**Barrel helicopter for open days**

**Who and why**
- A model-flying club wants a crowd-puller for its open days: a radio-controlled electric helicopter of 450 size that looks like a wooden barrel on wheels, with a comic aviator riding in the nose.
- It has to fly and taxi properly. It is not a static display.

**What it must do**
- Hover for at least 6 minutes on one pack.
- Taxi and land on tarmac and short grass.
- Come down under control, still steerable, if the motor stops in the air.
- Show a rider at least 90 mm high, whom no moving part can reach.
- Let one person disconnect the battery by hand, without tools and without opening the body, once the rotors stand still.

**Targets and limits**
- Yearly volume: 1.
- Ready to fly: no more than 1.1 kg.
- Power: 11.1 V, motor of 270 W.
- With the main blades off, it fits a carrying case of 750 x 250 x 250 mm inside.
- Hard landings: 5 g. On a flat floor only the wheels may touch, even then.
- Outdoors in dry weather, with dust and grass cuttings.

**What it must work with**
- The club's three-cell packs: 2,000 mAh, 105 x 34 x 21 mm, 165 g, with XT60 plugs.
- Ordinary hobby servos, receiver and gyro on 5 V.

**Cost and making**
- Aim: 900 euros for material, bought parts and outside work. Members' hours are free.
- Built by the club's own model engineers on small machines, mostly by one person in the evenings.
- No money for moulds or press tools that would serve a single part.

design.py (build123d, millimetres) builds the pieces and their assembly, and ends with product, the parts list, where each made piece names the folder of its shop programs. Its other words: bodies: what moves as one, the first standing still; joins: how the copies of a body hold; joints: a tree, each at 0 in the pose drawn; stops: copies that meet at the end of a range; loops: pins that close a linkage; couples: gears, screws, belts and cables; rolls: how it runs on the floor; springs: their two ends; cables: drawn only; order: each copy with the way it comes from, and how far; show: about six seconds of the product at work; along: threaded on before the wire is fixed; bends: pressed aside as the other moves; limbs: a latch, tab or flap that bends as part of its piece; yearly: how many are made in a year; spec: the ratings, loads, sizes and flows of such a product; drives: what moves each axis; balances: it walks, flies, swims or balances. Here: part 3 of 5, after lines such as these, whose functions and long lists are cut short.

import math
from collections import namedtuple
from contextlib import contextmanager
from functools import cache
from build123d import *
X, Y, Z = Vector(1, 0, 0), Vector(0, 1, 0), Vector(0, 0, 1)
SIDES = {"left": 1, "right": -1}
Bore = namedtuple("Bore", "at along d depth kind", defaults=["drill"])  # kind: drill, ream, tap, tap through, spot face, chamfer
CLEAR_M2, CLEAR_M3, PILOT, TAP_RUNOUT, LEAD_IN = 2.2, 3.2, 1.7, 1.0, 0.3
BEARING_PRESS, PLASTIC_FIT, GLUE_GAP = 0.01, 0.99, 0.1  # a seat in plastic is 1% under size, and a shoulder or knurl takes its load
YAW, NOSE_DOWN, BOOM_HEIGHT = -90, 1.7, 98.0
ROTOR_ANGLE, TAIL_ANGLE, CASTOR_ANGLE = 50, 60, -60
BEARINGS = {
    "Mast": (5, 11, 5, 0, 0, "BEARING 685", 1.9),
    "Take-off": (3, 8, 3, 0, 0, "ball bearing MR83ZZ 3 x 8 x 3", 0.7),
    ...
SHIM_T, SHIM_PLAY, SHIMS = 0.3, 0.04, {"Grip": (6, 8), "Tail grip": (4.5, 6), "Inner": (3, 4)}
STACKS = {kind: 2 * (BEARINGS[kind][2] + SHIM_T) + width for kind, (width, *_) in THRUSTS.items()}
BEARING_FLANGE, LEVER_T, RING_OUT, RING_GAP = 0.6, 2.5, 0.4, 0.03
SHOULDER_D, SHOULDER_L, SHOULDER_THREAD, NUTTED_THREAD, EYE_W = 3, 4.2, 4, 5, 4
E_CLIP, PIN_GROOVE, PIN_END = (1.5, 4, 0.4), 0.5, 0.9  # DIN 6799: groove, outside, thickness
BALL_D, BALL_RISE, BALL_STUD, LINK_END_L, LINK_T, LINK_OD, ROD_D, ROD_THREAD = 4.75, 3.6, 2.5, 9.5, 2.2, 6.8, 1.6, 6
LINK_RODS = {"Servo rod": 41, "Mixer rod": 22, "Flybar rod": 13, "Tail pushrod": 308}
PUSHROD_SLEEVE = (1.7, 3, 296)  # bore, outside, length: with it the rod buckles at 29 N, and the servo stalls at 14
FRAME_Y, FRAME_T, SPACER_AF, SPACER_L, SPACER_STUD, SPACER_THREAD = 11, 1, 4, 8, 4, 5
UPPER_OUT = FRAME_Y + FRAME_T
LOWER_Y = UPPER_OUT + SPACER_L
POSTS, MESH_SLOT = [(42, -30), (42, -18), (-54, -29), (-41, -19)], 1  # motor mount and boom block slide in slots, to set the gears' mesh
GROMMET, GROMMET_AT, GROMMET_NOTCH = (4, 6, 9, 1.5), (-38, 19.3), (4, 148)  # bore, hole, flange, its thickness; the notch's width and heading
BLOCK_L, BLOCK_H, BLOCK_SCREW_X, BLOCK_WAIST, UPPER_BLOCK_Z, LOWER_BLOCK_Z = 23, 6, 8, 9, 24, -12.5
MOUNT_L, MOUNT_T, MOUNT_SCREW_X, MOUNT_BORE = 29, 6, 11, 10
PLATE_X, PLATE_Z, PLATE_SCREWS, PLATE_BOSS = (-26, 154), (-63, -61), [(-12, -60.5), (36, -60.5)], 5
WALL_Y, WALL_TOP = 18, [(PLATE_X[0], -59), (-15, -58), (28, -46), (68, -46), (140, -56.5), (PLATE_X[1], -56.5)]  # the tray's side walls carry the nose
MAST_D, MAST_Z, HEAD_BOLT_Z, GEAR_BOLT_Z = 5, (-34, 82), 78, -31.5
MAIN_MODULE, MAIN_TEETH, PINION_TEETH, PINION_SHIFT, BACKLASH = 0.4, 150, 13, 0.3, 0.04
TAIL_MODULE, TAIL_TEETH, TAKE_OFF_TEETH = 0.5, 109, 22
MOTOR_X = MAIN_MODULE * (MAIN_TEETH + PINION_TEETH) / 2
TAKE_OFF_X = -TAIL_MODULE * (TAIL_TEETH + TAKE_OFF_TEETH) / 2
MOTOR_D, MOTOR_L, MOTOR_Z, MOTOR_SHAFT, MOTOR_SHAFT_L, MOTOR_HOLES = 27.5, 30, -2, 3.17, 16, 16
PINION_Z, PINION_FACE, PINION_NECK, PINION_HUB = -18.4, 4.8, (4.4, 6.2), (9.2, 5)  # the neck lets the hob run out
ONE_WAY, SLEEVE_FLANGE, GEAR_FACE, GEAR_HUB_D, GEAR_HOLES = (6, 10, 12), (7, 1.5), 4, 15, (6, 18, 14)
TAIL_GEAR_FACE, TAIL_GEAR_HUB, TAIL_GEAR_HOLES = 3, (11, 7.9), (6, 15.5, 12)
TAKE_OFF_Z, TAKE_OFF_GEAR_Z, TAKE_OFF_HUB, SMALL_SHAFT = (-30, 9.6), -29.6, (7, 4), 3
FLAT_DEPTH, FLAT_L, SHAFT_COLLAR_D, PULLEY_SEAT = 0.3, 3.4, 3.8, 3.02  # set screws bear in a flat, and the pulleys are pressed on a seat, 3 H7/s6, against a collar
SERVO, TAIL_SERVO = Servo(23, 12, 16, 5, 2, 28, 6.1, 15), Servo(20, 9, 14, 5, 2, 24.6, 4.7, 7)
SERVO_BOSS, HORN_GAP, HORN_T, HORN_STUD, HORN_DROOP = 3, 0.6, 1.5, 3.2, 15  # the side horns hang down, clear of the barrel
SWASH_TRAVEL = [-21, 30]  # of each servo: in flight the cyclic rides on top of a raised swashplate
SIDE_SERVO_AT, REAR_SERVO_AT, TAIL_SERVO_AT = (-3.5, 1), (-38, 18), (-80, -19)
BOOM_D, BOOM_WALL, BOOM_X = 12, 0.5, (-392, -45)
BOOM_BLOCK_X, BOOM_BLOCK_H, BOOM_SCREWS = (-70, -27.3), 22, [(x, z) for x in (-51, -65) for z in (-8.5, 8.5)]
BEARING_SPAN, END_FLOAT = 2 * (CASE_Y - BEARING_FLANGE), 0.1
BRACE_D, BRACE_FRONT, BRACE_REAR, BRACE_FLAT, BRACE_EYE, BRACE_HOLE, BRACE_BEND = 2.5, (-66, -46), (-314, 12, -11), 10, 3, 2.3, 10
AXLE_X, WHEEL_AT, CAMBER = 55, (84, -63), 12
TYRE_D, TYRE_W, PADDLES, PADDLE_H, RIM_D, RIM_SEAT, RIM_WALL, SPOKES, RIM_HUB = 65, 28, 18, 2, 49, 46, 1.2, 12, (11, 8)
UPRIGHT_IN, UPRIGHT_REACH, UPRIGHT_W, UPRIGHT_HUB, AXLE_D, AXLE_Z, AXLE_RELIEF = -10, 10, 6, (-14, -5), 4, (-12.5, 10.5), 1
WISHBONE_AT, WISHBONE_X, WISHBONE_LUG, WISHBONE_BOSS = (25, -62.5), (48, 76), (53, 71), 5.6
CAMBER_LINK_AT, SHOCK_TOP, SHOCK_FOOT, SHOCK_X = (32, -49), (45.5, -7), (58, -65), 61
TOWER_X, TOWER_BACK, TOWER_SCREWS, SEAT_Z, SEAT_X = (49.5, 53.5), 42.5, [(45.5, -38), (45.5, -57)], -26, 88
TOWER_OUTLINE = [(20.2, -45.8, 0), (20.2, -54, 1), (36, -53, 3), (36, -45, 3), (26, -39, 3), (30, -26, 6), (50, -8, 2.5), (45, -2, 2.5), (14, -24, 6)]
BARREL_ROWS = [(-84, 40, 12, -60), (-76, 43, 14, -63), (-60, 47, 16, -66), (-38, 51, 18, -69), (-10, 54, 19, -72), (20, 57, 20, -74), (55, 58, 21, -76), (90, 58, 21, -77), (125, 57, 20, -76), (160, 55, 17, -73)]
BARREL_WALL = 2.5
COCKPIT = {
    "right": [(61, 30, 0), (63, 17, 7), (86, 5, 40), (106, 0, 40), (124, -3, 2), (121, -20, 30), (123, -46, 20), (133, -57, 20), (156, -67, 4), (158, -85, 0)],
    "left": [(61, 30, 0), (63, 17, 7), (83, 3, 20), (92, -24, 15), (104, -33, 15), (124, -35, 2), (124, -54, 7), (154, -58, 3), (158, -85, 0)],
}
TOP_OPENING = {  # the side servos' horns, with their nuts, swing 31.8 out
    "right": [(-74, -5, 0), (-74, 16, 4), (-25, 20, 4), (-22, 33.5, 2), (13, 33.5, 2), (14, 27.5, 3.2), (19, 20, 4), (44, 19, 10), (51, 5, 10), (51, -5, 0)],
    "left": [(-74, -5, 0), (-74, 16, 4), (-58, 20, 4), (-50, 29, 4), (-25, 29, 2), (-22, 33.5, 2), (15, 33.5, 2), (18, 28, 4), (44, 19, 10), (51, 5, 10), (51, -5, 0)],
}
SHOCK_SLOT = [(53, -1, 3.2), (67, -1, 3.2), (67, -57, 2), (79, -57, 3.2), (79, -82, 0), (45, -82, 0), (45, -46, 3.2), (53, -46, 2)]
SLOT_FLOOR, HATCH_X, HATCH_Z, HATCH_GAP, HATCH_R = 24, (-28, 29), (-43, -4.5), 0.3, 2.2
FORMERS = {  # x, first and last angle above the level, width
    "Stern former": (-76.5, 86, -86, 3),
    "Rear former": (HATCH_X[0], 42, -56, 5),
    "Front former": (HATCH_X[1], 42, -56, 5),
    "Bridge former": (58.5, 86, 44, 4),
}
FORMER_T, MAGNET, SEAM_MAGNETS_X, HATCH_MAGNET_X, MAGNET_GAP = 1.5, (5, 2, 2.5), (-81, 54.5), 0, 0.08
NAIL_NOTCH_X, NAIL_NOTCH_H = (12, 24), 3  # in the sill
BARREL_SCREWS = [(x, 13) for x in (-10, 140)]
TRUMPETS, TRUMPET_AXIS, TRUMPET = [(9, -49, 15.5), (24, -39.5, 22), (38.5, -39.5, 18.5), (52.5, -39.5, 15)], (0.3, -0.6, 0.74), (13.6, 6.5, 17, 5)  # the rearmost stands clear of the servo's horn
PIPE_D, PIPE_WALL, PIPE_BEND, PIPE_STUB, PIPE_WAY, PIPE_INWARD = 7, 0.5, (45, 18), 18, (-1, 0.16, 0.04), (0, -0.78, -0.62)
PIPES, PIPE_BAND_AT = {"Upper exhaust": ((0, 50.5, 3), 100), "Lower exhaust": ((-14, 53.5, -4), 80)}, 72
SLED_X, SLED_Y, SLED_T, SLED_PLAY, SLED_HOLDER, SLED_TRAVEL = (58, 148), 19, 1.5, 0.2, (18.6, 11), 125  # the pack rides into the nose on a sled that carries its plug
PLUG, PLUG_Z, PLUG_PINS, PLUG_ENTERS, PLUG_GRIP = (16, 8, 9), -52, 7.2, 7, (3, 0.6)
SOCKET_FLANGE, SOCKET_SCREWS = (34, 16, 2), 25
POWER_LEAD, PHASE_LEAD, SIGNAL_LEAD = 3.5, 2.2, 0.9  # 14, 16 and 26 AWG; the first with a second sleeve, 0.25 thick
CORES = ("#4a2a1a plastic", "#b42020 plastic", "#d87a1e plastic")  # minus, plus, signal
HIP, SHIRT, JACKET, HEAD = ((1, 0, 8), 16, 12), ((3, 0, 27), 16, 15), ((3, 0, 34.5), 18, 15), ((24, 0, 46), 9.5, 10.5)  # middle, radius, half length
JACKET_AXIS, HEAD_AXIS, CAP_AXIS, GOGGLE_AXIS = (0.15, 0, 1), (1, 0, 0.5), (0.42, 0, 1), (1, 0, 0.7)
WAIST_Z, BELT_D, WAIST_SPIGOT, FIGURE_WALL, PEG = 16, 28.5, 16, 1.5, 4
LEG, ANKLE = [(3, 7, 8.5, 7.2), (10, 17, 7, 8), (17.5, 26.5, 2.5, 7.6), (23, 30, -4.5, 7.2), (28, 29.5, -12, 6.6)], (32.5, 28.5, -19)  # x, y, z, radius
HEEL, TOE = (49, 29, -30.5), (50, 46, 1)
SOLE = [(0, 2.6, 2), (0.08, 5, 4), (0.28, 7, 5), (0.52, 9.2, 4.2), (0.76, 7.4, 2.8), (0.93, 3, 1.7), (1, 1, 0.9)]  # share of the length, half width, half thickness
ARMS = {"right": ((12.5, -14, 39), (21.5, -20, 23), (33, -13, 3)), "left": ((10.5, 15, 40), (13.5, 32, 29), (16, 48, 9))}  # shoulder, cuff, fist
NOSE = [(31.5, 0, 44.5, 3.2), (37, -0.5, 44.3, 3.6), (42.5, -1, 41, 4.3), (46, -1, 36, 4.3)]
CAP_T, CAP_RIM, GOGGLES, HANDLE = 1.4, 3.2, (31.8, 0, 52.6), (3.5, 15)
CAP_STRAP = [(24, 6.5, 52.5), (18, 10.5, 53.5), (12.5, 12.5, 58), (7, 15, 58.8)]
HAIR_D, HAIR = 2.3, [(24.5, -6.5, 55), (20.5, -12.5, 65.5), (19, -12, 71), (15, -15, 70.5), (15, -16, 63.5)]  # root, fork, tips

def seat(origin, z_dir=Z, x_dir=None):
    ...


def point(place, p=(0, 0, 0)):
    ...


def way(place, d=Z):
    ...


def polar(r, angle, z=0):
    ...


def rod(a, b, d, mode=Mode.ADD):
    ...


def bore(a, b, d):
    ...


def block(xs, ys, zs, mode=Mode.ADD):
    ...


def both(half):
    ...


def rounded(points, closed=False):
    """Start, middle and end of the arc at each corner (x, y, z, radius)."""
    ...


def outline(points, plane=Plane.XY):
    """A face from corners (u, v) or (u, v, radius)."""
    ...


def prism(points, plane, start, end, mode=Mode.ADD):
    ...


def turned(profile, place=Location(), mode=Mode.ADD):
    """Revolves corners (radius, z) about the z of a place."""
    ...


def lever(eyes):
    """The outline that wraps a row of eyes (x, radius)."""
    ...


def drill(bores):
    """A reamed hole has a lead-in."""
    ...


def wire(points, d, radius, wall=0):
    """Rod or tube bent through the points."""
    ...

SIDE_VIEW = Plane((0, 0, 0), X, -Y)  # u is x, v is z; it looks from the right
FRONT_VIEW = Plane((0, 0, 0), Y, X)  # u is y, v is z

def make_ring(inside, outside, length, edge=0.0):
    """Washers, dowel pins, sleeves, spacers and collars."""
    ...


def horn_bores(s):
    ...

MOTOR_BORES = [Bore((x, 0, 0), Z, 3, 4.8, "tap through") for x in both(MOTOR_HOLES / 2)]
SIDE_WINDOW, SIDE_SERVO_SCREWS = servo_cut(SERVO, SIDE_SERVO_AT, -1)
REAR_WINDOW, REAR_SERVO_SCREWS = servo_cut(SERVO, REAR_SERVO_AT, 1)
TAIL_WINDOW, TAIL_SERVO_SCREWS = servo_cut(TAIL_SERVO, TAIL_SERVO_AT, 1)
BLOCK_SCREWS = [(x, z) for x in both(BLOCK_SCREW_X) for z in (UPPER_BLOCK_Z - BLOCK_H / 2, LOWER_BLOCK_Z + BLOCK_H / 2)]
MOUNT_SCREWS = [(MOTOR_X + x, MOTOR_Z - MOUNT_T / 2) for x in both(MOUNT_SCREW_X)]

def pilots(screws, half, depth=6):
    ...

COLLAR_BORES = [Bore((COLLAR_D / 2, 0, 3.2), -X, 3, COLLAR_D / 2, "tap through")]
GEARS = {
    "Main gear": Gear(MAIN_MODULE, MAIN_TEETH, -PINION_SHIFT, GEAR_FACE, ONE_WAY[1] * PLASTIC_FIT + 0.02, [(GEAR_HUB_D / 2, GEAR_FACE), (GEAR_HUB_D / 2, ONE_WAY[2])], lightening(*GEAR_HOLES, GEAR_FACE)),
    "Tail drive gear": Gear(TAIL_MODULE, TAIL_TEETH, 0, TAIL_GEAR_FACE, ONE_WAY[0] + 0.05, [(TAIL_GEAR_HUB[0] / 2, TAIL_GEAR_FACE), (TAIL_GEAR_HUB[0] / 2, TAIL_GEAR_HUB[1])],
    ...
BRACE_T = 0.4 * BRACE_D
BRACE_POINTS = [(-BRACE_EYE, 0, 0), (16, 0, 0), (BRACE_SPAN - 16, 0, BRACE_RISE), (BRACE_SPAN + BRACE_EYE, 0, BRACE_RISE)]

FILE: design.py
def make_brace():
    """A rod with both ends hammered flat, about its rear eye."""
    with BuildPart() as part:
        run = BRACE_FLAT + 1.2 * BRACE_D
        wire([Vector(BRACE_POINTS[0]) + X * run, *BRACE_POINTS[1:3], Vector(BRACE_POINTS[3]) - X * run], BRACE_D, BRACE_BEND)
        for end, s in ((Vector(BRACE_POINTS[0]), 1), (Vector(BRACE_POINTS[3]), -1)):
            section = lambda x: Pos(end + X * s * x) * outline([(y * 0.98 * BRACE_D, z * BRACE_T / 2, BRACE_T * 0.45) for y, z in ((-1, -1), (1, -1), (1, 1), (-1, 1))], FRONT_VIEW)
            extrude(section(0), amount=BRACE_FLAT, dir=X * s)
            loft([section(BRACE_FLAT), Face(Wire.make_circle(BRACE_D / 2, Plane(end + X * s * run, Y, X)))])
            bore(end + X * s * BRACE_EYE - Z, end + X * s * BRACE_EYE + Z, BRACE_HOLE)
    return part.part


# ---- Main undercarriage, drawn for the left side

def wheel_seat(s):
    """The middle of a wheel: z outward along its axle, x forward."""
    return seat((AXLE_X, s * WHEEL_AT[0], WHEEL_AT[1]), (0, s * math.cos(math.radians(CAMBER)), math.sin(math.radians(CAMBER))), X)


def upright_pin(s, up):
    return point(wheel_seat(s), (0, -s * up * UPRIGHT_REACH, UPRIGHT_IN))


LOWER_PIN, UPPER_PIN = (tuple(upright_pin(1, up))[1:] for up in (-1, 1))
CAMBER_LINK_L, SHOCK_L = math.dist(CAMBER_LINK_AT, UPPER_PIN), math.dist(SHOCK_TOP, SHOCK_FOOT)
SHOCK_FACE = SHOCK_X - SHOULDER_L / 2


def make_shock_tower():
    """Stands in the tray and closes the lower frames in front; it carries the shocks, the camber links, the battery's socket and the figure's seat."""
    floor, wall, top = PLATE_Z[1], TOWER_OUTLINE[0][1], TOWER_SCREWS[0][1] + 3
    half = [(SLED_HOLDER[0] / 2 + SLED_PLAY, PLUG_Z + PLUG[1] / 2 + 1, 0), (SLED_HOLDER[0] / 2 + SLED_PLAY, floor, 0), (WALL_Y, floor, 0), (WALL_Y, wall, 0)]
    whole = lambda side: side + [(-y, z, r) for y, z, r in side[::-1]]
    with BuildPart() as part:
        prism(whole(half + TOWER_OUTLINE), FRONT_VIEW, *TOWER_X)
        prism(whole(half + [(LOWER_Y, wall, 0), (LOWER_Y, top, 0)]), FRONT_VIEW, TOWER_BACK, TOWER_X[0])
        prism([(y, z, 2) for y, z in ((-12, -44.5), (12, -44.5), (12, -37.5), (-12, -37.5))], FRONT_VIEW, 0, TOWER_X[1], Mode.SUBTRACT)
        for s in (1, -1):
            prism([(s * y, z, 2) for y, z in ((6, -35), (21, -35), (25, -23), (15, -28.5), (6, -29))], FRONT_VIEW, *TOWER_X, Mode.SUBTRACT)
        prism([(TOWER_X[1], -12), (SEAT_X + 8, -9, 5), (SEAT_X + 8, 9, 5), (TOWER_X[1], 12)], Plane.XY, SEAT_Z - 2.5, SEAT_Z)
        prism([(TOWER_X[1], SEAT_Z - 2), (SEAT_X + 4, SEAT_Z - 2), (TOWER_X[1], SEAT_Z - 9)], SIDE_VIEW, -1.5, 1.5)
        rod((SEAT_X, 0, SEAT_Z), (SEAT_X, 0, SEAT_Z + 6), 5)
        for s in (1, -1):
            rod((TOWER_X[0], s * SHOCK_TOP[0], SHOCK_TOP[1]), (SHOCK_FACE, s * SHOCK_TOP[0], SHOCK_TOP[1]), 5)
            drill([Bore((SHOCK_FACE, s * SHOCK_TOP[0], SHOCK_TOP[1]), -X, PILOT, 5), Bore((TOWER_X[1], s * CAMBER_LINK_AT[0], CAMBER_LINK_AT[1]), -X, PILOT, 4),
                   Bore((TOWER_BACK, s * SOCKET_SCREWS / 2, PLUG_Z), X, PILOT, 8.5)])
        drill(pilots(TOWER_SCREWS[:1], LOWER_Y, 6.5) + pilots(TOWER_SCREWS[1:], WALL_Y, 7.2))
    return part.part


OUTER_FORK = (WISHBONE_X[0], 2 * AXLE_X - WISHBONE_X[0])


def make_wishbone(side):
    s = SIDES[side]
    inner, outer, foot = (Vector(0, s * y, z) for y, z in (WISHBONE_AT, LOWER_PIN, SHOCK_FOOT))
    length, (rear, front) = (outer - inner).length, WISHBONE_X
    plane = Plane(inner, X, X.cross(outer - inner))
    with BuildPart() as part:
        prism([(rear, 0), (WISHBONE_LUG[0] - 0.2, 0), (WISHBONE_LUG[0] - 0.2, 24, 2), (63.5, 24, 2), (WISHBONE_LUG[1] + 0.2, 4), (WISHBONE_LUG[1] + 0.2, 0), (front, 0), (front, 4), (OUTER_FORK[1], length - 8), (OUTER_FORK[1], length),
               (AXLE_X + UPRIGHT_W / 2 + 0.2, length), (AXLE_X + UPRIGHT_W / 2 + 0.2, length - 6), (AXLE_X - UPRIGHT_W / 2 - 0.2, length - 6), (AXLE_X - UPRIGHT_W / 2 - 0.2, length), (rear, length)], plane, *both(1.7))
        for at, spans in ((inner, [(rear, WISHBONE_LUG[0] - 0.2), (WISHBONE_LUG[1] + 0.2, front)]), (outer, [(rear, AXLE_X - UPRIGHT_W / 2 - 0.2), (AXLE_X + UPRIGHT_W / 2 + 0.2, OUTER_FORK[1])])):
            for x0, x1 in spans:
                rod(at + X * x0, at + X * x1, WISHBONE_BOSS)
            bore(at + X * rear, at + X * front, 2.2)
        prism([(foot.Y - s * 4.5, foot.Z - 4), (foot.Y + s * 4.5, foot.Z - 6.5), (foot.Y + s * 2.5, foot.Z + 2.6, 2), (foot.Y - s * 2.5, foot.Z + 2.6, 2)], FRONT_VIEW, SHOCK_FACE - 5, SHOCK_FACE)
        bore(foot + X * SHOCK_FACE, foot + X * (SHOCK_FACE - 5), PILOT)
    return part.part


def pin_profile(span):
    """A hinge pin through a fork from z = 0 to span, with a groove for a clip at each end."""
    end = lambda s, face: [(r, face + s * z) for r, z in ((1, 0.1), (E_CLIP[0] / 2, 0.1), (E_CLIP[0] / 2, 0.1 + PIN_GROOVE), (1, 0.1 + PIN_GROOVE), (1, 0.1 + PIN_GROOVE + PIN_END), (0, 0.1 + PIN_GROOVE + PIN_END))]
    return end(-1, 0)[::-1] + end(1, span)


def upright_bores(s):
    inner, outer = UPRIGHT_HUB
    return [Bore(Z * outer, -Z, AXLE_D + 0.1, outer - AXLE_Z[0]), Bore(Z * outer, -Z, CLEAR_M2, outer - inner), Bore((UPRIGHT_W / 2, s * UPRIGHT_REACH, UPRIGHT_IN), -X, CLEAR_M2, UPRIGHT_W)]


def make_upright(side):
    """About the middle of its wheel."""
    s, face = SIDES[side], TOWER_X[1] - AXLE_X
    with BuildPart() as part:
        rod(Z * UPRIGHT_HUB[0], Z * UPRIGHT_HUB[1], 9)
        extrude(Plane((-UPRIGHT_W / 2, 0, UPRIGHT_IN), Y * s, X) * lever([(0, 3.8), (UPRIGHT_REACH, 2.8)]), amount=UPRIGHT_W, dir=X)
        extrude(Plane((face, 0, UPRIGHT_IN), Y * -s, X) * lever([(0, 3.6), (UPRIGHT_REACH, 2.8)]), amount=4, dir=-X)
        drill([*upright_bores(s), Bore((face, -s * UPRIGHT_REACH, UPRIGHT_IN), -X, PILOT, 4)])
    return part.part


def make_camber_link():
    with BuildPart() as part:
        block((0, CAMBER_LINK_L), both(1.4), (0, 2.4))
        with Locations((0, 0), (CAMBER_LINK_L, 0)):
            Cylinder(2.7, EYE_W, align=(Align.CENTER, Align.CENTER, Align.MIN))
            Cylinder(SHOULDER_D / 2 + 0.1, 3 * EYE_W, mode=Mode.SUBTRACT)
    return part.part


BEARINGS_END = RIM_HUB[1] / 2 + BEARING_FLANGE
AXLE_THREAD_Z = BEARINGS_END + 0.05 + AXLE_RELIEF

AXLE_PROFILE = [(0, AXLE_Z[0]), (AXLE_D / 2 - LEAD_IN, AXLE_Z[0]), (AXLE_D / 2, AXLE_Z[0] + LEAD_IN), (AXLE_D / 2, UPRIGHT_HUB[1]), (2.6, UPRIGHT_HUB[1]), (2.6, -BEARINGS_END), (AXLE_D / 2 - 0.005, -BEARINGS_END),
                (AXLE_D / 2 - 0.005, BEARINGS_END + 0.05), (1.1, BEARINGS_END + 0.05), (1.1, AXLE_THREAD_Z), (1.5, AXLE_THREAD_Z), (1.5, AXLE_Z[1] - LEAD_IN), (1.2, AXLE_Z[1]), (0, AXLE_Z[1])]
AXLE_BORES = [Bore((0, 0, AXLE_Z[0]), Z, 2, 5.2, "tap")]
RIM_BORE = BEARINGS["Wheel"][1] * PLASTIC_FIT
RIM_BORES = [Bore(Z * RIM_HUB[1] / 2, -Z, RIM_BORE, RIM_HUB[1], "ream"), Bore(-Z * RIM_HUB[1] / 2, Z, RIM_BORE, RIM_HUB[1] / 2, "chamfer")]


def make_rim():
    r, lip, inside, w, hub, h = RIM_SEAT / 2, RIM_D / 2, RIM_SEAT / 2 - RIM_WALL, TYRE_W / 2, RIM_HUB[0] / 2, RIM_HUB[1] / 2
    with BuildPart() as part:
        turned([(0, -h), (hub, -h), (hub, h - 2), (inside - 2, w - 6), (inside, w - 6), (inside, -w), (lip, -w), (lip, 1 - w), (r, 1 - w), (r, w - 1), (lip, w - 1), (lip, w + 0.4, 0.6), (r - 0.4, w + 0.4, 0.6),
                (inside - 0.4, w - 1.6), (inside - 1.6, w - 1.8), (inside - 2.2, w - 4.2), (hub, h), (0, h)])
        with BuildSketch(Plane.XY.offset(h - 2)):
            with PolarLocations(0, SPOKES):
                add(lever([(9.5, 0.7), (17, 1.9)]))
        extrude(amount=w, mode=Mode.SUBTRACT)
        drill(RIM_BORES)
    return part.part


# ---- Barrel

@cache
def barrel_shell(s):
    """One side, before anything is cut out of it."""
    sections = []
    for x, half, top, bottom in BARREL_ROWS:
        plane = Plane((x, 0, (top + bottom) / 2), Y * s, X * s)
        outer, inner = (Edge.make_ellipse(half - w, (top - bottom) / 2 - w, plane, start_angle=-90, end_angle=90) for w in (0, BARREL_WALL))
        sections.append(Wire([outer, Edge.make_line(outer @ 1, inner @ 1), inner, Edge.make_line(inner @ 0, outer @ 0)]))
    return Solid.make_loft(sections)


@cache
def barrel_skins(s):
    """Its outer and its inner face."""
    return barrel_shell(s).faces().sort_by(SortBy.AREA)[:-3:-1]


def on_barrel(s, start, heading, inner=False):
    """Where a ray from inside meets the skin, and the outward normal there."""
    face = barrel_skins(s)[inner]
    at = next(p for p, _ in face.find_intersection_points(Axis(start, heading)) if (p - Vector(start)).dot(Vector(heading)) > 0)
    normal = face.normal_at(at)
    return at, normal * math.copysign(1, normal.dot(Vector(heading)))


@cache
def barrel_bosses():
    return [on_barrel(s, (x, s * y, -30), -Z, inner=True) for s in (1, -1) for x, y in BARREL_SCREWS]


def barrel_screw_seats(s):
    return [(on_barrel(s, at - normal, normal)[0], normal) for at, normal in barrel_bosses() if at.Y * s > 0]


def hatch_outline(gap):
    (x0, x1), (z0, z1) = HATCH_X, HATCH_Z
    return [(x, z, HATCH_R - gap) for x, z in ((x0 + gap, z0 + gap), (x1 - gap, z0 + gap), (x1 - gap, z1 - gap), (x0 + gap, z1 - gap))]


def hatchway_outline():
    (x0, x1), sill, (first, *others) = NAIL_NOTCH_X, HATCH_Z[0], hatch_outline(0)
    return [first, (x0, sill, 0), (x0, sill - NAIL_NOTCH_H, HATCH_R), (x1, sill - NAIL_NOTCH_H, HATCH_R), (x1, sill, 0), *others]


def barrel_room():
    """Sections of the room inside, less a glue line."""
    return [Face(Wire([Edge.make_ellipse(half - BARREL_WALL - GLUE_GAP, (top - bottom) / 2 - BARREL_WALL - GLUE_GAP, Plane((x, 0, (top + bottom) / 2), Y, X))])) for x, half, top, bottom in BARREL_ROWS]


def magnet_seat(s, start, heading):
    """On the inside of the barrel where a ray meets it: z inward, x along the barrel."""
    at, normal = on_barrel(s, start, heading, inner=True)
    return seat(at - normal * MAGNET_GAP, -normal, X)


def hatch_magnet_seat():
    return magnet_seat(-1, (HATCH_MAGNET_X, 0, HATCH_Z[0] + HATCH_GAP + 2), -Y)


def pipe_seat(name):
    """At the elbow: x back along the pipe, -y toward the barrel."""
    return seat(PIPES[name][0], Vector(PIPE_INWARD).cross(Vector(PIPE_WAY)), PIPE_WAY)


PIPE_ENTRY = polar(1, 180 + PIPE_BEND[0])


def barrel_bores(side):
    s, axis = SIDES[side], Vector(TRUMPET_AXIS).normalized()
    bores = [Bore(at + normal * 0.2, -normal, 2.4, BARREL_WALL + 1) for at, normal in barrel_screw_seats(s)]
    if side == "right":
        tubes = [(Vector(at), -axis, TRUMPET[1]) for at in TRUMPETS]
    else:
        tubes = [(point(pipe_seat(name)), way(pipe_seat(name), PIPE_ENTRY), PIPE_D + 0.2) for name in PIPES]
    return bores + [Bore(on_barrel(s, p + along * 25, -along)[0] - along * 3, along, d + 0.1, 10) for p, along, d in tubes]


def cockpit_outline(side):
    return COCKPIT[side] + [(175, -85), (175, 30)]


def make_barrel(side):
    s = SIDES[side]
    with BuildPart() as part:
        add(barrel_shell(s))
        prism(cockpit_outline(side), SIDE_VIEW, *both(70), Mode.SUBTRACT)
        prism([(x, s * y, r) for x, y, r in TOP_OPENING[side]], Plane.XY, 0, 30, Mode.SUBTRACT)
        prism(SHOCK_SLOT, SIDE_VIEW, -s * SLOT_FLOOR, -s * 70, Mode.SUBTRACT)
        if side == "right":
            prism(hatchway_outline(), SIDE_VIEW, 30, 70, Mode.SUBTRACT)
        drill(barrel_bores(side))
    return part.part


def make_hatch():
    with BuildPart() as part:
        add(barrel_shell(-1))
        prism(hatch_outline(HATCH_GAP), SIDE_VIEW, 30, 70, Mode.INTERSECT)
    return part.part


def make_hatch_catch():
    """Glued inside the sill, it holds the keeper face to face with the hatch's magnet."""
    back, near = 2 * MAGNET[2] + MAGNET_GAP, MAGNET[1] / 2 + 1.8
    with BuildPart() as part:
        prism([(-MAGNET[1] / 2, back), (near, back), (near, -1), (near + 6, -1), (near + 6, 2), (near + 1.5, back + 1.5), (-MAGNET[1] / 2, back + 1.5)], Plane(hatch_magnet_seat() * Location(FRONT_VIEW)), *both(MAGNET[0] / 2 + 2))
        loft(barrel_room(), mode=Mode.INTERSECT)
    return part.part


def make_former(name):
    """A rib across the barrel's grain, flat as it is cut; the hatch shuts on the two in the middle."""
    x, first, last, width = FORMERS[name]
    middle = Vector(x, 0, -27)
    rays = [FRONT_VIEW.from_local_coords(polar(1, first + (last - first) * k / 6)) for k in range(7)]
    edge = [min((on_barrel(1, middle + X * side, ray, inner=True) for side in both(FORMER_T / 2)), key=lambda hit: (hit[0] - middle).length) for ray in rays]
    outer, inner = ([(p.Y - n.Y * inset, p.Z - n.Z * inset) for p, n in edge] for inset in (0.1, width))
    with BuildPart() as part:
        with BuildSketch():
            with BuildLine():
                for k in (0, 2, 4):
                    ThreePointArc(*outer[k:k + 3])
                    ThreePointArc(*inner[k:k + 3])
                Line(outer[0], inner[0])
                Line(outer[-1], inner[-1])
            make_face()
        extrude(amount=FORMER_T, dir=Z)
    return part.part


def trumpet_profile():
    """The mouth lies on z = 0."""
    mouth, d, length, flare = TRUMPET
    return [(d / 2 - 0.75, -length), (d / 2, -length), (d / 2, -flare), (d / 2 + 1.1, -2.4), (mouth / 2, -0.8), (mouth / 2, 0), (mouth / 2 - 1.4, 0), (d / 2 + 0.5, -1.5), (d / 2 - 0.75, -flare + 0.6)]


def pipe_points(name):
    return [PIPE_ENTRY * PIPE_STUB, (0, 0, 0), (PIPES[name][1], 0, 0)]


def make_exhaust_socket():
    """Inside the left wall, which it fits; it gives the pipes' ends a seat."""
    stubs = [[point(pipe_seat(name), PIPE_ENTRY * k) for k in (0, PIPE_STUB)] for name in PIPES]
    with BuildPart() as part:
        for elbow, end in stubs:
            rod(elbow, end, PIPE_D + 3.5)
        rod(*((elbow + end) / 2 for elbow, end in stubs), PIPE_D + 2)
        loft(barrel_room(), mode=Mode.INTERSECT)
        for elbow, end in stubs:
            bore(elbow, end, PIPE_D + 2 * GLUE_GAP)
    return part.part


def make_exhaust_band():
    """About both pipes, laid out from the upper one."""
    other = point(pipe_seat("Upper exhaust").inverse(), PIPES["Lower exhaust"][0])
    with BuildPart() as part:
        with BuildSketch(FRONT_VIEW):
            SlotCenterPoint((other.Y / 2, other.Z / 2), (0, 0), PIPE_D + 2.2)
            with Locations((0, 0), (other.Y, other.Z)):
                Circle(PIPE_D / 2 + 0.05, mode=Mode.SUBTRACT)
        extrude(amount=12)
    return part.part


# ---- Figure: printed in the parts that such a toy has, pegged and glued

def egg(centre, across, along, axis=Z, mode=Mode.ADD, grow=0.0):
    arc = Edge.make_ellipse(across + grow, along + grow, Plane.XZ, start_angle=-90, end_angle=90)
    add(seat(centre, axis) * Solid.revolve(Face(Wire([arc, Edge.make_line(arc @ 1, arc @ 0)])), 360, Axis.Z), mode=mode)


def limb(*stations, mode=Mode.ADD):
    """A smooth body with domed ends through stations (x, y, z, radius)."""
    centres, radii = [Vector(s[:3]) for s in stations], [s[3] for s in stations]
    last = len(stations) - 1
    ways = [(centres[min(k + 1, last)] - centres[max(k - 1, 0)]).normalized() for k in range(last + 1)]
    dome = lambda k, s: [(centres[k] + ways[k] * s * radii[k] * math.sin(a), ways[k], radii[k] * math.cos(a)) for a in map(math.radians, (30, 58, 80))]
    sections = [*dome(0, -1)[::-1], *zip(centres, ways, radii), *dome(last, 1)]
    across = ways[0].cross(ways[-1] + Vector(0.1, 0.2, 0.05))
    add(Solid.make_loft([Wire.make_circle(r, Plane(seat(at, along, across))) for at, along, r in sections]), mode=mode)


def beyond(at, normal, d=90):
    """Cuts away what lies in front of a plane."""
    bore(at, Vector(at) + Vector(normal).normalized() * d / 2, d)


def flipped(p, s):
    return Vector(p[0], s * p[1], p[2])


def shin(s):
    return (flipped(ANKLE, s) - flipped(LEG[-1], s)).normalized()


def make_trousers():
    with BuildPart() as part:
        egg(*HIP)
        rod((2, 0, WAIST_Z - 4), (2, 0, WAIST_Z), BELT_D)
        block((14, 17.4), both(3.5), (WAIST_Z - 4.4, WAIST_Z - 0.3))  # buckle
        for s in (1, -1):
            limb(*[(x, s * y, z, r) for x, y, z, r in (*LEG, (*ANKLE, 5.4))])
            beyond(flipped(ANKLE, s) - shin(s) * 0.5, shin(s), 16)
            bore(flipped(ANKLE, s), flipped(ANKLE, s) - shin(s) * 5, PEG + 2 * GLUE_GAP)
        block(both(25), both(25), (WAIST_Z, 40), Mode.SUBTRACT)
        block((-20, 9), both(12.5), (-10, 0), Mode.SUBTRACT)
        rod((2, 0, WAIST_Z), (2, 0, WAIST_Z + 2), WAIST_SPIGOT)
        turned([(5, FIGURE_WALL), (11, FIGURE_WALL), (12.5, 8), (11, WAIST_Z - FIGURE_WALL), (WAIST_SPIGOT / 2 - 1.5, WAIST_Z - FIGURE_WALL), (WAIST_SPIGOT / 2 - 1.5, WAIST_Z + 2), (0, WAIST_Z + 2), (0, 8), (5, 8)],
               Pos(1.5, 0, 0), Mode.SUBTRACT)
        for s in (1, -1):
            limb(*[(x, s * y, z, r - FIGURE_WALL) for x, y, z, r in ((4.5, 9.5, 8.2, 5.5), *LEG[1:-1])], mode=Mode.SUBTRACT)
        bore((0, 0, 0), Z * 6.5, 5 + 2 * GLUE_GAP)
    return part.part


def make_shoe(side):
    """A long flat boot, its toe up and turned out."""
    s = SIDES[side]
    ankle, heel, toe = (flipped(p, s) for p in (ANKLE, HEEL, TOE))
    with BuildPart() as part:
        loft([Face(Wire([Edge.make_ellipse(w, t, Plane(seat(heel + (toe - heel) * k + X * (2.5 - t), toe - heel, Y)))])) for k, w, t in SOLE])
        limb((*(ankle + shin(s) * 0.8), 4.4), (*(ankle + shin(s) * 4 + X * 1.5), 4.9), (*(heel + (toe - heel) * 0.27 - X * 3.6), 4.6))
        beyond(ankle - shin(s) * 0.5, -shin(s), 16)
        rod(ankle, ankle - shin(s) * 4.5, PEG)
    return part.part


HEAD_WAY = Vector(HEAD_AXIS).normalized()


def head_room():
    egg(*HEAD, axis=HEAD_WAY, mode=Mode.SUBTRACT, grow=GLUE_GAP)
    bore(HEAD[0], Vector(HEAD[0]) + HEAD_WAY * 15, 2 * (HEAD[1] + GLUE_GAP + 0.05))


def make_shirt():
    with BuildPart() as part:
        egg(*SHIRT)
        egg(*SHIRT, mode=Mode.SUBTRACT, grow=-FIGURE_WALL)
        rod((2, 0, WAIST_Z), (2, 0, WAIST_Z + 2.5), WAIST_SPIGOT + 3)
        block(both(25), both(25), (0, WAIST_Z), Mode.SUBTRACT)
        bore((2, 0, WAIST_Z), (2, 0, WAIST_Z + 2.5), WAIST_SPIGOT + 2 * GLUE_GAP)
        head_room()
    return part.part


def forearm_way(side):
    _, cuff, fist = map(Vector, ARMS[side])
    return (fist - cuff).normalized()


def make_jacket():
    """Hunched and open in front, with the sleeves and their rolled cuffs."""
    with BuildPart() as part:
        egg(*JACKET, axis=JACKET_AXIS)
        block(both(30), both(30), (0, SHIRT[0][2] + 1), Mode.SUBTRACT)
        for side, (shoulder, cuff, _) in ARMS.items():
            shoulder, cuff, along = Vector(shoulder), Vector(cuff), forearm_way(side)
            limb((shoulder.X - 5, shoulder.Y * 0.5, shoulder.Z + 1.5, 7.2), (*shoulder, 7), (*((shoulder + cuff) / 2 + Y * SIDES[side]), 6.2), (*(cuff - along * 3.2), 5.4))
            turned([(0, -3.4), (7.2, -3.4, 2.6), (7.2, 2.5, 2.6), (0, 2.5)], seat(cuff, along))
            beyond(cuff + along * 2.5, along, 13)
            bore(cuff - along * 3, cuff + along * 3, PEG + 2 * GLUE_GAP)
        egg(*SHIRT, mode=Mode.SUBTRACT, grow=GLUE_GAP)
        prism([(13, -6.5), (19, -9), (30, -9), (30, 9), (19, 9), (13, 6.5)], Plane.XY, 20, HEAD[0][2] - 2, Mode.SUBTRACT)
        head_room()
    return part.part


def grip_seat(side):
    return seat(Vector(ARMS[side][2]) + Z * 0.5, (1, 0.2, 0.1))


def make_forearm(side):
    cuff, fist, along, grip = Vector(ARMS[side][1]), Vector(ARMS[side][2]), forearm_way(side), grip_seat(side)
    with BuildPart() as part:
        limb((*(cuff + along * 3), 4.8), (*(cuff + along * 8), 5.2), (*(fist - along * 8), 4.9), (*(fist - along * 3), 6.6), (*(fist + along * 1.2), 7.2))
        limb((*(fist + Z * 3.8), 3), (*(point(grip, Z * 6) + Z * 3.9), 2.3))  # thumb
        for y in (-3.4, 0, 3.4):
            egg(point(grip, Z * 5.6) + Y * y - Z * (5.6 - abs(y) / 3), 2.2, 3.6, (1, 0, 1.2))  # fingers
        beyond(cuff + along * 2.5, -along, 20)
        rod(cuff + along * 2.6, cuff - along * 2.5, PEG)
        bore(point(grip, -Z * 4), point(grip, Z * HANDLE[1]), HANDLE[0] + 2 * GLUE_GAP)
    return part.part


def make_handle_grip():
    return make_ring(0, *HANDLE, 0.5)


CAP_WAY, GOGGLE_WAY = Vector(CAP_AXIS).normalized(), Vector(GOGGLE_AXIS).normalized()
HAIR_ROOT, HAIR_WAY = Vector(HAIR[0]), (Vector(HAIR[1]) - Vector(HAIR[0])).normalized()


def make_head():
    with BuildPart() as part:
        egg(*HEAD, axis=HEAD_WAY)
        limb(*NOSE)
        for y in (-3.3, -1.1, 1.1, 3.3):
            block((24.5 - abs(y) / 3, 26.7 - abs(y) / 3), (y - 0.95, y + 0.95), (34.6, 39))  # teeth
    return part.part


def goggle_face(grow):
    return Plane(seat(GOGGLES, GOGGLE_WAY, Y)) * lever([(-3.1, 3.3 + grow), (3.1, 3.3 + grow)])


def make_cap():
    """A flying cap with the goggles' frame and two straps in the wind."""
    with BuildPart() as part:
        egg(*HEAD, axis=HEAD_WAY, grow=CAP_T)
        beyond(Vector(HEAD[0]) + CAP_WAY * CAP_RIM, -CAP_WAY)
        extrude(Pos(GOGGLE_WAY * -3) * goggle_face(1.2), amount=5, dir=GOGGLE_WAY)
        rod(HAIR_ROOT - HAIR_WAY * 3, HAIR_ROOT + HAIR_WAY * 2, 4.6)
        for s in (1, -1):
            wire([flipped(p, s) for p in CAP_STRAP], 2.5, 5)
            egg(flipped(CAP_STRAP[-1], s), 1.9, 2.8, (1, -0.45 * s, -0.1))  # buckle
        egg(*HEAD, axis=HEAD_WAY, mode=Mode.SUBTRACT, grow=GLUE_GAP)
        bore(Vector(NOSE[0][:3]) - X * 2, Vector(NOSE[0][:3]) + X * 6, 7.6)
        extrude(Pos(GOGGLE_WAY * 1.2) * goggle_face(GLUE_GAP), amount=4, dir=GOGGLE_WAY, mode=Mode.SUBTRACT)
        bore(HAIR_ROOT - HAIR_WAY * 0.2, HAIR_ROOT + HAIR_WAY * 3, HAIR_D + 2 * GLUE_GAP)
    return part.part


def make_goggles():
    with BuildPart() as part:
        extrude(Pos(GOGGLE_WAY * 1.2) * goggle_face(0), amount=1, dir=GOGGLE_WAY)
        for y in both(3.1):
            turned([(0, 2), (2.9, 2), (2.9, 3, 0.7), (0, 3)], seat(Vector(GOGGLES) + Y * y, GOGGLE_WAY))
    return part.part


def make_hair():
    fork = Vector(HAIR[1])
    with BuildPart() as part:
        rod(HAIR_ROOT - HAIR_WAY * 0.2, fork, HAIR_D)
        egg(fork, HAIR_D * 0.65, HAIR_D * 0.7)
        for tip in HAIR[2:]:
            length = (Vector(tip) - fork).length + 1
            turned([(0, 0), (1, 0), (1.1, length, 0.9), (0, length)], seat(fork, Vector(tip) - fork))
    return part.part


# ---- Assembly: each call places copies and notes their body, their joins and their step

POSE = Pos(0, 0, BOOM_HEIGHT) * Rot(0, 0, YAW) * Rot(0, NOSE_DOWN, 0)
PLACES, BODIES, JOINS, JOINTS, LOOPS, SPRINGS, CABLES, STEPS = {}, {"frame": []}, [], [], [], [], [], [[]]
LOCKED = "glue"  # medium thread-locking compound on a screw in metal, which a key undoes
BONDED = "glue"  # retaining compound in a round seat that is pulled away from its shoulder
TAPED = "glue"  # double-sided tape, which peels off
PLUGGED = "press"  # a plug that its contacts' springs hold
SHRUNK = "crimp"  # shrunk on by heat


def note(name, body, place):
    PLACES.setdefault(name, []).append(POSE * place)
    copy = f"{name}-{len(PLACES[name])}"
    BODIES.setdefault(body, []).append(copy)
    return copy


def step(copies, come=None, travel=30, **how):
    if come is not None:
        how |= {"path": [way(POSE, move) for move in come]} if isinstance(come, list) else {"from": way(POSE, Vector(come).normalized()), "travel": travel}
    STEPS[-1].append({"put": copies, **how})


def put(name, body, place, come=None, travel=30, join=(), **how):
    """One copy; it comes along its own z unless told otherwise. join: (copy, kind), or several."""
    copy = note(name, body, place)
    step([copy], None if "in_place" in how or not STEPS[-1] else way(place) if come is None else come, travel, **how)
    JOINS.extend([copy, other, kind] for other, kind in ([join] if join and isinstance(join[0], str) else join))
    return copy


def put_all(name, body, seats, come, travel=30, into=()):
    """Fasteners and the like that all come the same way; into: the metal piece that each is locked in."""
    copies = [note(name, body, seat(at, come)) for at in seats]
    step(copies, come, travel)
    JOINS.extend([copy, other, LOCKED] for copy, other in zip(copies, into))
    return copies


def put_unit(parts, come=None, travel=30):
    copies = [note(*part) for part in parts]
    step(copies, come if STEPS[-1] else None, travel)
    return copies


@contextmanager
def group(name, come, travel=40):
    """What is put inside is built aside, then fitted as one."""
    STEPS.append([])
    yield
    steps = STEPS.pop()
    STEPS[-1].append({"group": name, "steps": steps})
    step(["@" + name], come if len(STEPS[-1]) > 1 else None, travel)


def bearing(kind, inner_body, outer_body, place, come, housing=None, shaft=None):
    """Pressed into its housing and bonded on its shaft, where it has one."""
    inner, outer = put_unit([(f"{kind} bearing inner", inner_body, place), (f"{kind} bearing outer", outer_body, place)], come)
    JOINS.extend([ring_, other, how] for ring_, other, how in ((outer, housing, "press"), (inner, shaft, BONDED)) if other)
    return inner, outer


def bearing_stack(kind, inner_body, outer_body, place):
    """In a grip, from its lip outward: the pull goes from the lip over the thrust bearing to the screw in the shaft's end."""
    at, width = lambda z: place * Pos(0, 0, z), BEARINGS[kind][2]
    bearing(kind, inner_body, outer_body, place, way(place))
    put(f"{kind} shim", outer_body, at(width))
    bearing(f"{kind} thrust", inner_body, outer_body, at(width + SHIM_T), way(place))
    put("Inner shim", inner_body, at(STACKS[kind] - width - SHIM_T))
    bearing(kind, inner_body, outer_body, at(STACKS[kind] - width), way(place))


def set_screw(d, body, place, shaft, z, into, travel=30):
    """Its tip stands in the shaft's flat."""
    put(f"Set screw M{d}", body, place * seat((0, shaft / 2 - FLAT_DEPTH + d, z), Y), travel=travel, join=(into, LOCKED))


def joint(name, kind, on, moves, at, axis, span=None, **more):
    JOINTS.append({"name": name, "type": kind, "on": on, "moves": moves, "at": point(POSE, at), "axis": way(POSE, axis), **({"range": span} if span else {}), **more})


def hinge(name, on, place, span=None, **more):
    """The body of that name turns about the z of a place."""
    joint(name, "hinge", on, name, point(place), way(place), span, **more)


def loop(a, b, at, axis, **more):
    LOOPS.append({"between": [a, b], "at": point(POSE, at), "axis": way(POSE, axis), **more})


def legs_of(corners):
    return [(Vector(b) - Vector(a)).normalized() for a, b in zip(corners, corners[1:])]


def cable(d, finish, corners, body="frame"):
    """A wire on one body, bent to 3.2 diameters at each corner."""
    legs, through = legs_of(corners), []
    for (start, middle, end), before, after in zip(rounded([(*Vector(p), 3.2 * d) for p in corners]), legs[:1] + legs, legs + legs[-1:]):
        through += [(start, before)] if middle is None else [(start, before), (middle, (before + after).normalized()), (end, after)]
    CABLES.append({"d": d, "finish": finish, "through": [[body, point(POSE, at), way(POSE, along)] for at, along in through]})


def flat_lead(corners, across, finishes=CORES):
    """Three cores side by side; they leave the plug along across and twist so that they bend flat."""
    legs, sides = legs_of(corners), [across]
    for before, after in zip(legs, legs[1:]):
        normal = before.cross(after).normalized()
        sides.append(normal * math.copysign(1, normal.dot(sides[-1])))
    for k, finish in enumerate(finishes, -1):
        cable(SIGNAL_LEAD, finish, [Vector(p) + side * k * SIGNAL_LEAD for p, side in zip(corners, sides + sides[-1:])])


def side_plate(y):
    return seat((0, y, 0), -Y, X)


def on_side(holes, y):
    return [(x, y, z) for x, z in holes]


def link_ball(body, place, into=None, name="Link ball", come=None):
    put(name, body, place, come, join=(into, LOCKED) if into else ())
    return body, point(place, Z * BALL_RISE), way(place)


def ball_link(name, a, b, rod_name=None, come=None):
    """A rod with two ends, or a one-piece double link, clipped on two balls. The nylon grips the rod's threads, which set its length."""
    (body_a, pa, axis_a), (body_b, pb, axis_b) = a, b
    along = (pb - pa).normalized()
    eye = lambda p, heading, axis: seat(p, axis - along * axis.dot(along), heading)
    if rod_name:
        with group(name, come or axis_a + axis_b):
            core = put(rod_name, name, seat((pa + pb - along * LINK_RODS[rod_name]) / 2, along))
            if rod_name == "Tail pushrod":
                put("Pushrod sleeve", name, seat((pa + pb - along * PUSHROD_SLEEVE[2]) / 2, along), travel=LINK_RODS[rod_name], join=(core, "glue"))
            put("Ball link end", name, eye(pa, along, axis_a), -along)
            put("Ball link end", name, eye(pb, -along, axis_b), along)
    else:
        put("Double ball link", name, eye(pa, along, axis_a), axis_a, 6)
    joint(name, "ball", body_a, name, pa, along)
    loop(name, body_b, pb, along, type="ball")


def servo_horn(kind, name, case, place, angle, span, ball_inside):
    """With its ball on, it is pushed on the spline of a servo that is already there."""
    horn = place * Rot(0, 0, angle)
    face = Vector(horn_bores(SERVO if kind == "Servo" else TAIL_SERVO)[0].at)
    faces = [horn * seat(face, -Z), horn * seat(face + Z * HORN_T)][::1 if ball_inside else -1]
    with group(f"{name} horn", way(place)):
        arm = put(f"{kind} horn", name, horn)
        ball = link_ball(name, faces[0], put("Nut M2", name, faces[1]), "Horn ball")
    joint(name, "hinge", "frame", name, point(place), -Y, span)
    DRIVES.append({"joint": name, "by": [case, arm], **SERVO_RATINGS[kind]})
    return ball


SERVO_RATINGS = {"Servo": {"rated": 0.06, "peak": 0.18, "speed": 600}, "Tail servo": {"rated": 0.035, "peak": 0.1, "speed": 750}}
DRIVES = [{"joint": "rotor", "by": ["Motor can-1", "Motor rotor-1"], "rated": 0.45, "peak": 0.7, "speed": 13200}]
ROTOR = Rot(0, 0, ROTOR_ANGLE)
HALVES = {"first": ROTOR, "second": ROTOR * Rot(0, 0, 180)}
FLANGE_OUT = seat(Z * LEVER_T, -Z)
BALLS, POST_SPACERS = {}, {}


def side_servo(side):
    """On two standoffs, with its screws outside."""
    s = SIDES[side]
    spacers = put_all("Spacer", "frame", on_side(SIDE_SERVO_SCREWS, s * UPPER_OUT), Y * s)
    put_all("Lock nut M2", "frame", on_side(SIDE_SERVO_SCREWS, s * FRAME_Y), Y * -s)
    place = seat((SIDE_SERVO_AT[0], s * LOWER_Y, SIDE_SERVO_AT[1]), Y * s, X)
    case = put("Servo case", "frame", place)
    put_all("Screw M2x6", "frame", on_side(SIDE_SERVO_SCREWS, s * (LOWER_Y + SERVO.ear)), Y * s, into=spacers)
    BALLS[side] = servo_horn("Servo", f"{side} servo", case, place, s * HORN_DROOP, SWASH_TRAVEL, True)


def meshing(teeth, toward, mate_teeth, mate_angle):
    """The angle of a gear whose mate, with a tooth at mate_angle, lies in the direction toward."""
    return toward + 180 / teeth - (mate_angle - toward - 180) * mate_teeth / teeth


TAKE_OFF_TURN = Rot(0, 0, meshing(TAKE_OFF_TEETH, 0, TAIL_TEETH, ROTOR_ANGLE) % (360 / TAKE_OFF_TEETH) - 360 / TAKE_OFF_TEETH)


def fit_upper_frame():
    put("Upper frame left", "frame", side_plate(UPPER_OUT))
    side_servo("left")
    rear = seat((REAR_SERVO_AT[0], UPPER_OUT + SERVO.ear, REAR_SERVO_AT[1]), -Y, -X)  # ears outside: it draws out through its window with its horn on
    with group("rear servo", [Y * 3.2, -X * 0.5, Y * 25]):
        BALLS["rear"] = servo_horn("Servo", "rear servo", put("Servo case", "frame", rear), rear, 180, SWASH_TRAVEL, False)
    put_all("Screw M2x6", "frame", on_side(REAR_SERVO_SCREWS, UPPER_OUT + SERVO.ear), Y)
    put_all("Lock nut M2", "frame", on_side(REAR_SERVO_SCREWS, FRAME_Y), -Y, 3.2)
    tail = seat((TAIL_SERVO_AT[0], FRAME_Y, TAIL_SERVO_AT[1]), -Y, -X)
    BALLS["tail"] = servo_horn("Tail servo", "tail servo", put("Tail servo case", "frame", tail), tail, -90, [-22, 22], False)
    put_all("Screw M2x6", "frame", on_side(TAIL_SERVO_SCREWS, FRAME_Y - TAIL_SERVO.ear), -Y)
    put_all("Lock nut M2", "frame", on_side(TAIL_SERVO_SCREWS, UPPER_OUT), Y)
    blocks = []
    for name, place in (("upper", seat(Z * UPPER_BLOCK_Z)), ("lower", seat(Z * LOWER_BLOCK_Z, -Z))):
        with group(f"{name} bearing block", -Y):
            blocks.append(put("Bearing block", "frame", place))
            bearing("Mast", "rotor", "frame", place * Pos(0, 0, -BEARINGS["Mast"][2]), way(place), blocks[-1])
    motor = Pos(MOTOR_X, 0, MOTOR_Z)
    turn = Rot(0, 0, meshing(PINION_TEETH, 180, MAIN_TEETH, ROTOR_ANGLE))
    pinion = Pos(MOTOR_X, 0, PINION_Z) * turn
    with group("motor", -Y):
        can, _ = put_unit([("Motor can", "frame", motor), ("Motor rotor", "motor", motor * turn)])
        set_screw(3, "motor", pinion, MOTOR_SHAFT, GEARS["Pinion"].bores[0].at[2], put("Pinion", "motor", pinion, -Z))
        tapped = blocks * 2 + [put("Motor mount", "frame", motor, -Z)] * 2
        put_all("Screw M3x10", "frame", [point(motor, Vector(b.at) - Z * MOUNT_T) for b in MOTOR_BORES], -Z, into=[can] * 2)
    hinge("motor", "frame", motor)
    put_all("Screw M2x5", "frame", on_side(BLOCK_SCREWS + MOUNT_SCREWS, UPPER_OUT), Y, into=tapped)
    posts, POST_SPACERS[1] = [], []
    for x, z in POSTS:
        posts.append(put("Frame post", "frame", seat((x, FRAME_Y, z), -Y)))
        POST_SPACERS[1].append(put("Spacer", "frame", seat((x, UPPER_OUT, z), Y), join=(posts[-1], LOCKED)))
    halves = [put("Boom block", "frame", Location(), -Y)]
    boom = put("Boom", "frame", seat(X * BOOM_X[0], X), -Y)
    take_off = Pos(TAKE_OFF_X, 0, 0)
    with group("take-off shaft", -Y):
        shaft = put("Take-off shaft", "take-off", take_off * TAKE_OFF_TURN)
        put("Pulley", "take-off", take_off, join=(shaft, "press"))
        for s in (1, -1):
            bearing("Take-off", "take-off", "frame", take_off * seat(Z * s * BEARING_SPAN / 2, Z * s), Z * s)
    hinge("take-off", "frame", take_off)
    put("Belt", "frame", take_off, in_place="threaded")
    halves.append(put("Boom block", "frame", Rot(180, 0, 0), -Y))
    JOINS.extend([boom, half, "clamp"] for half in halves)
    with group("right side", -Y):
        put("Upper frame right", "frame", side_plate(-FRAME_Y))
        put("Grommet", "frame", side_plate(-UPPER_OUT) * Pos(*GROMMET_AT), way(side_plate(0), polar(1, GROMMET_NOTCH[1])), 15)
        side_servo("right")
    put_all("Screw M2x5", "frame", on_side(BLOCK_SCREWS + MOUNT_SCREWS, -UPPER_OUT), -Y, into=tapped)
    POST_SPACERS[-1] = put_all("Spacer", "frame", on_side(POSTS, -UPPER_OUT), -Y, into=posts)
    put_all("Screw M2x30", "frame", on_side(BOOM_SCREWS, -UPPER_OUT), -Y, 40)
    put_all("Lock nut M2", "frame", on_side(BOOM_SCREWS, UPPER_OUT), Y)


def cross_bolt(z, across):
    put("Screw M2x14", "rotor", ROTOR * seat((0, across / 2, z), Y))
    put("Lock nut M2", "rotor", ROTOR * seat((0, -across / 2, z), -Y))


def fit_mast():
    put("Mast", "rotor", ROTOR, Z, 70)
    put("Clutch sleeve", "rotor", ROTOR * Pos(0, 0, MAST_Z[0]), -Z)
    hub = ROTOR * seat(Z * (LOWER_BLOCK_Z - SLEEVE_FLANGE[1]), -Z, X)
    with group("main gear", -Z):
        wheel = put("Main gear", "freewheel", hub)
        clutch = put_unit([("One-way bearing", "freewheel", hub), ("One-way rollers", "rotor", hub)], way(hub))
        JOINS.append([clutch[0], wheel, "press"])
    hinge("freewheel", "rotor", hub * Pos(0, 0, ONE_WAY[2] / 2), holds_by=clutch)  # locked while the motor drives; when it stops, both rotors run on
    put("Tail drive gear", "rotor", ROTOR * seat(Z * (MAST_Z[0] + TAIL_GEAR_HUB[1]), -Z, X), -Z)
    cross_bolt(GEAR_BOLT_Z, TAIL_GEAR_HUB[0])
    take_off = Pos(TAKE_OFF_X, 0, TAKE_OFF_GEAR_Z) * TAKE_OFF_TURN
    set_screw(2, "take-off", take_off, SMALL_SHAFT, GEARS["Take-off gear"].bores[0].at[2], put("Take-off gear", "take-off", take_off, -Z), 6)
    collar = ROTOR * Pos(0, 0, UPPER_BLOCK_Z)
    hub = put("Mast collar", "rotor", collar, Z, 65)
    put("Set screw M3", "rotor", collar * seat((MAST_D / 2 + 3, 0, COLLAR_BORES[0].at[2]), X), join=(hub, LOCKED))
    hinge("rotor", "frame", seat(Z * UPPER_BLOCK_Z, -Z))
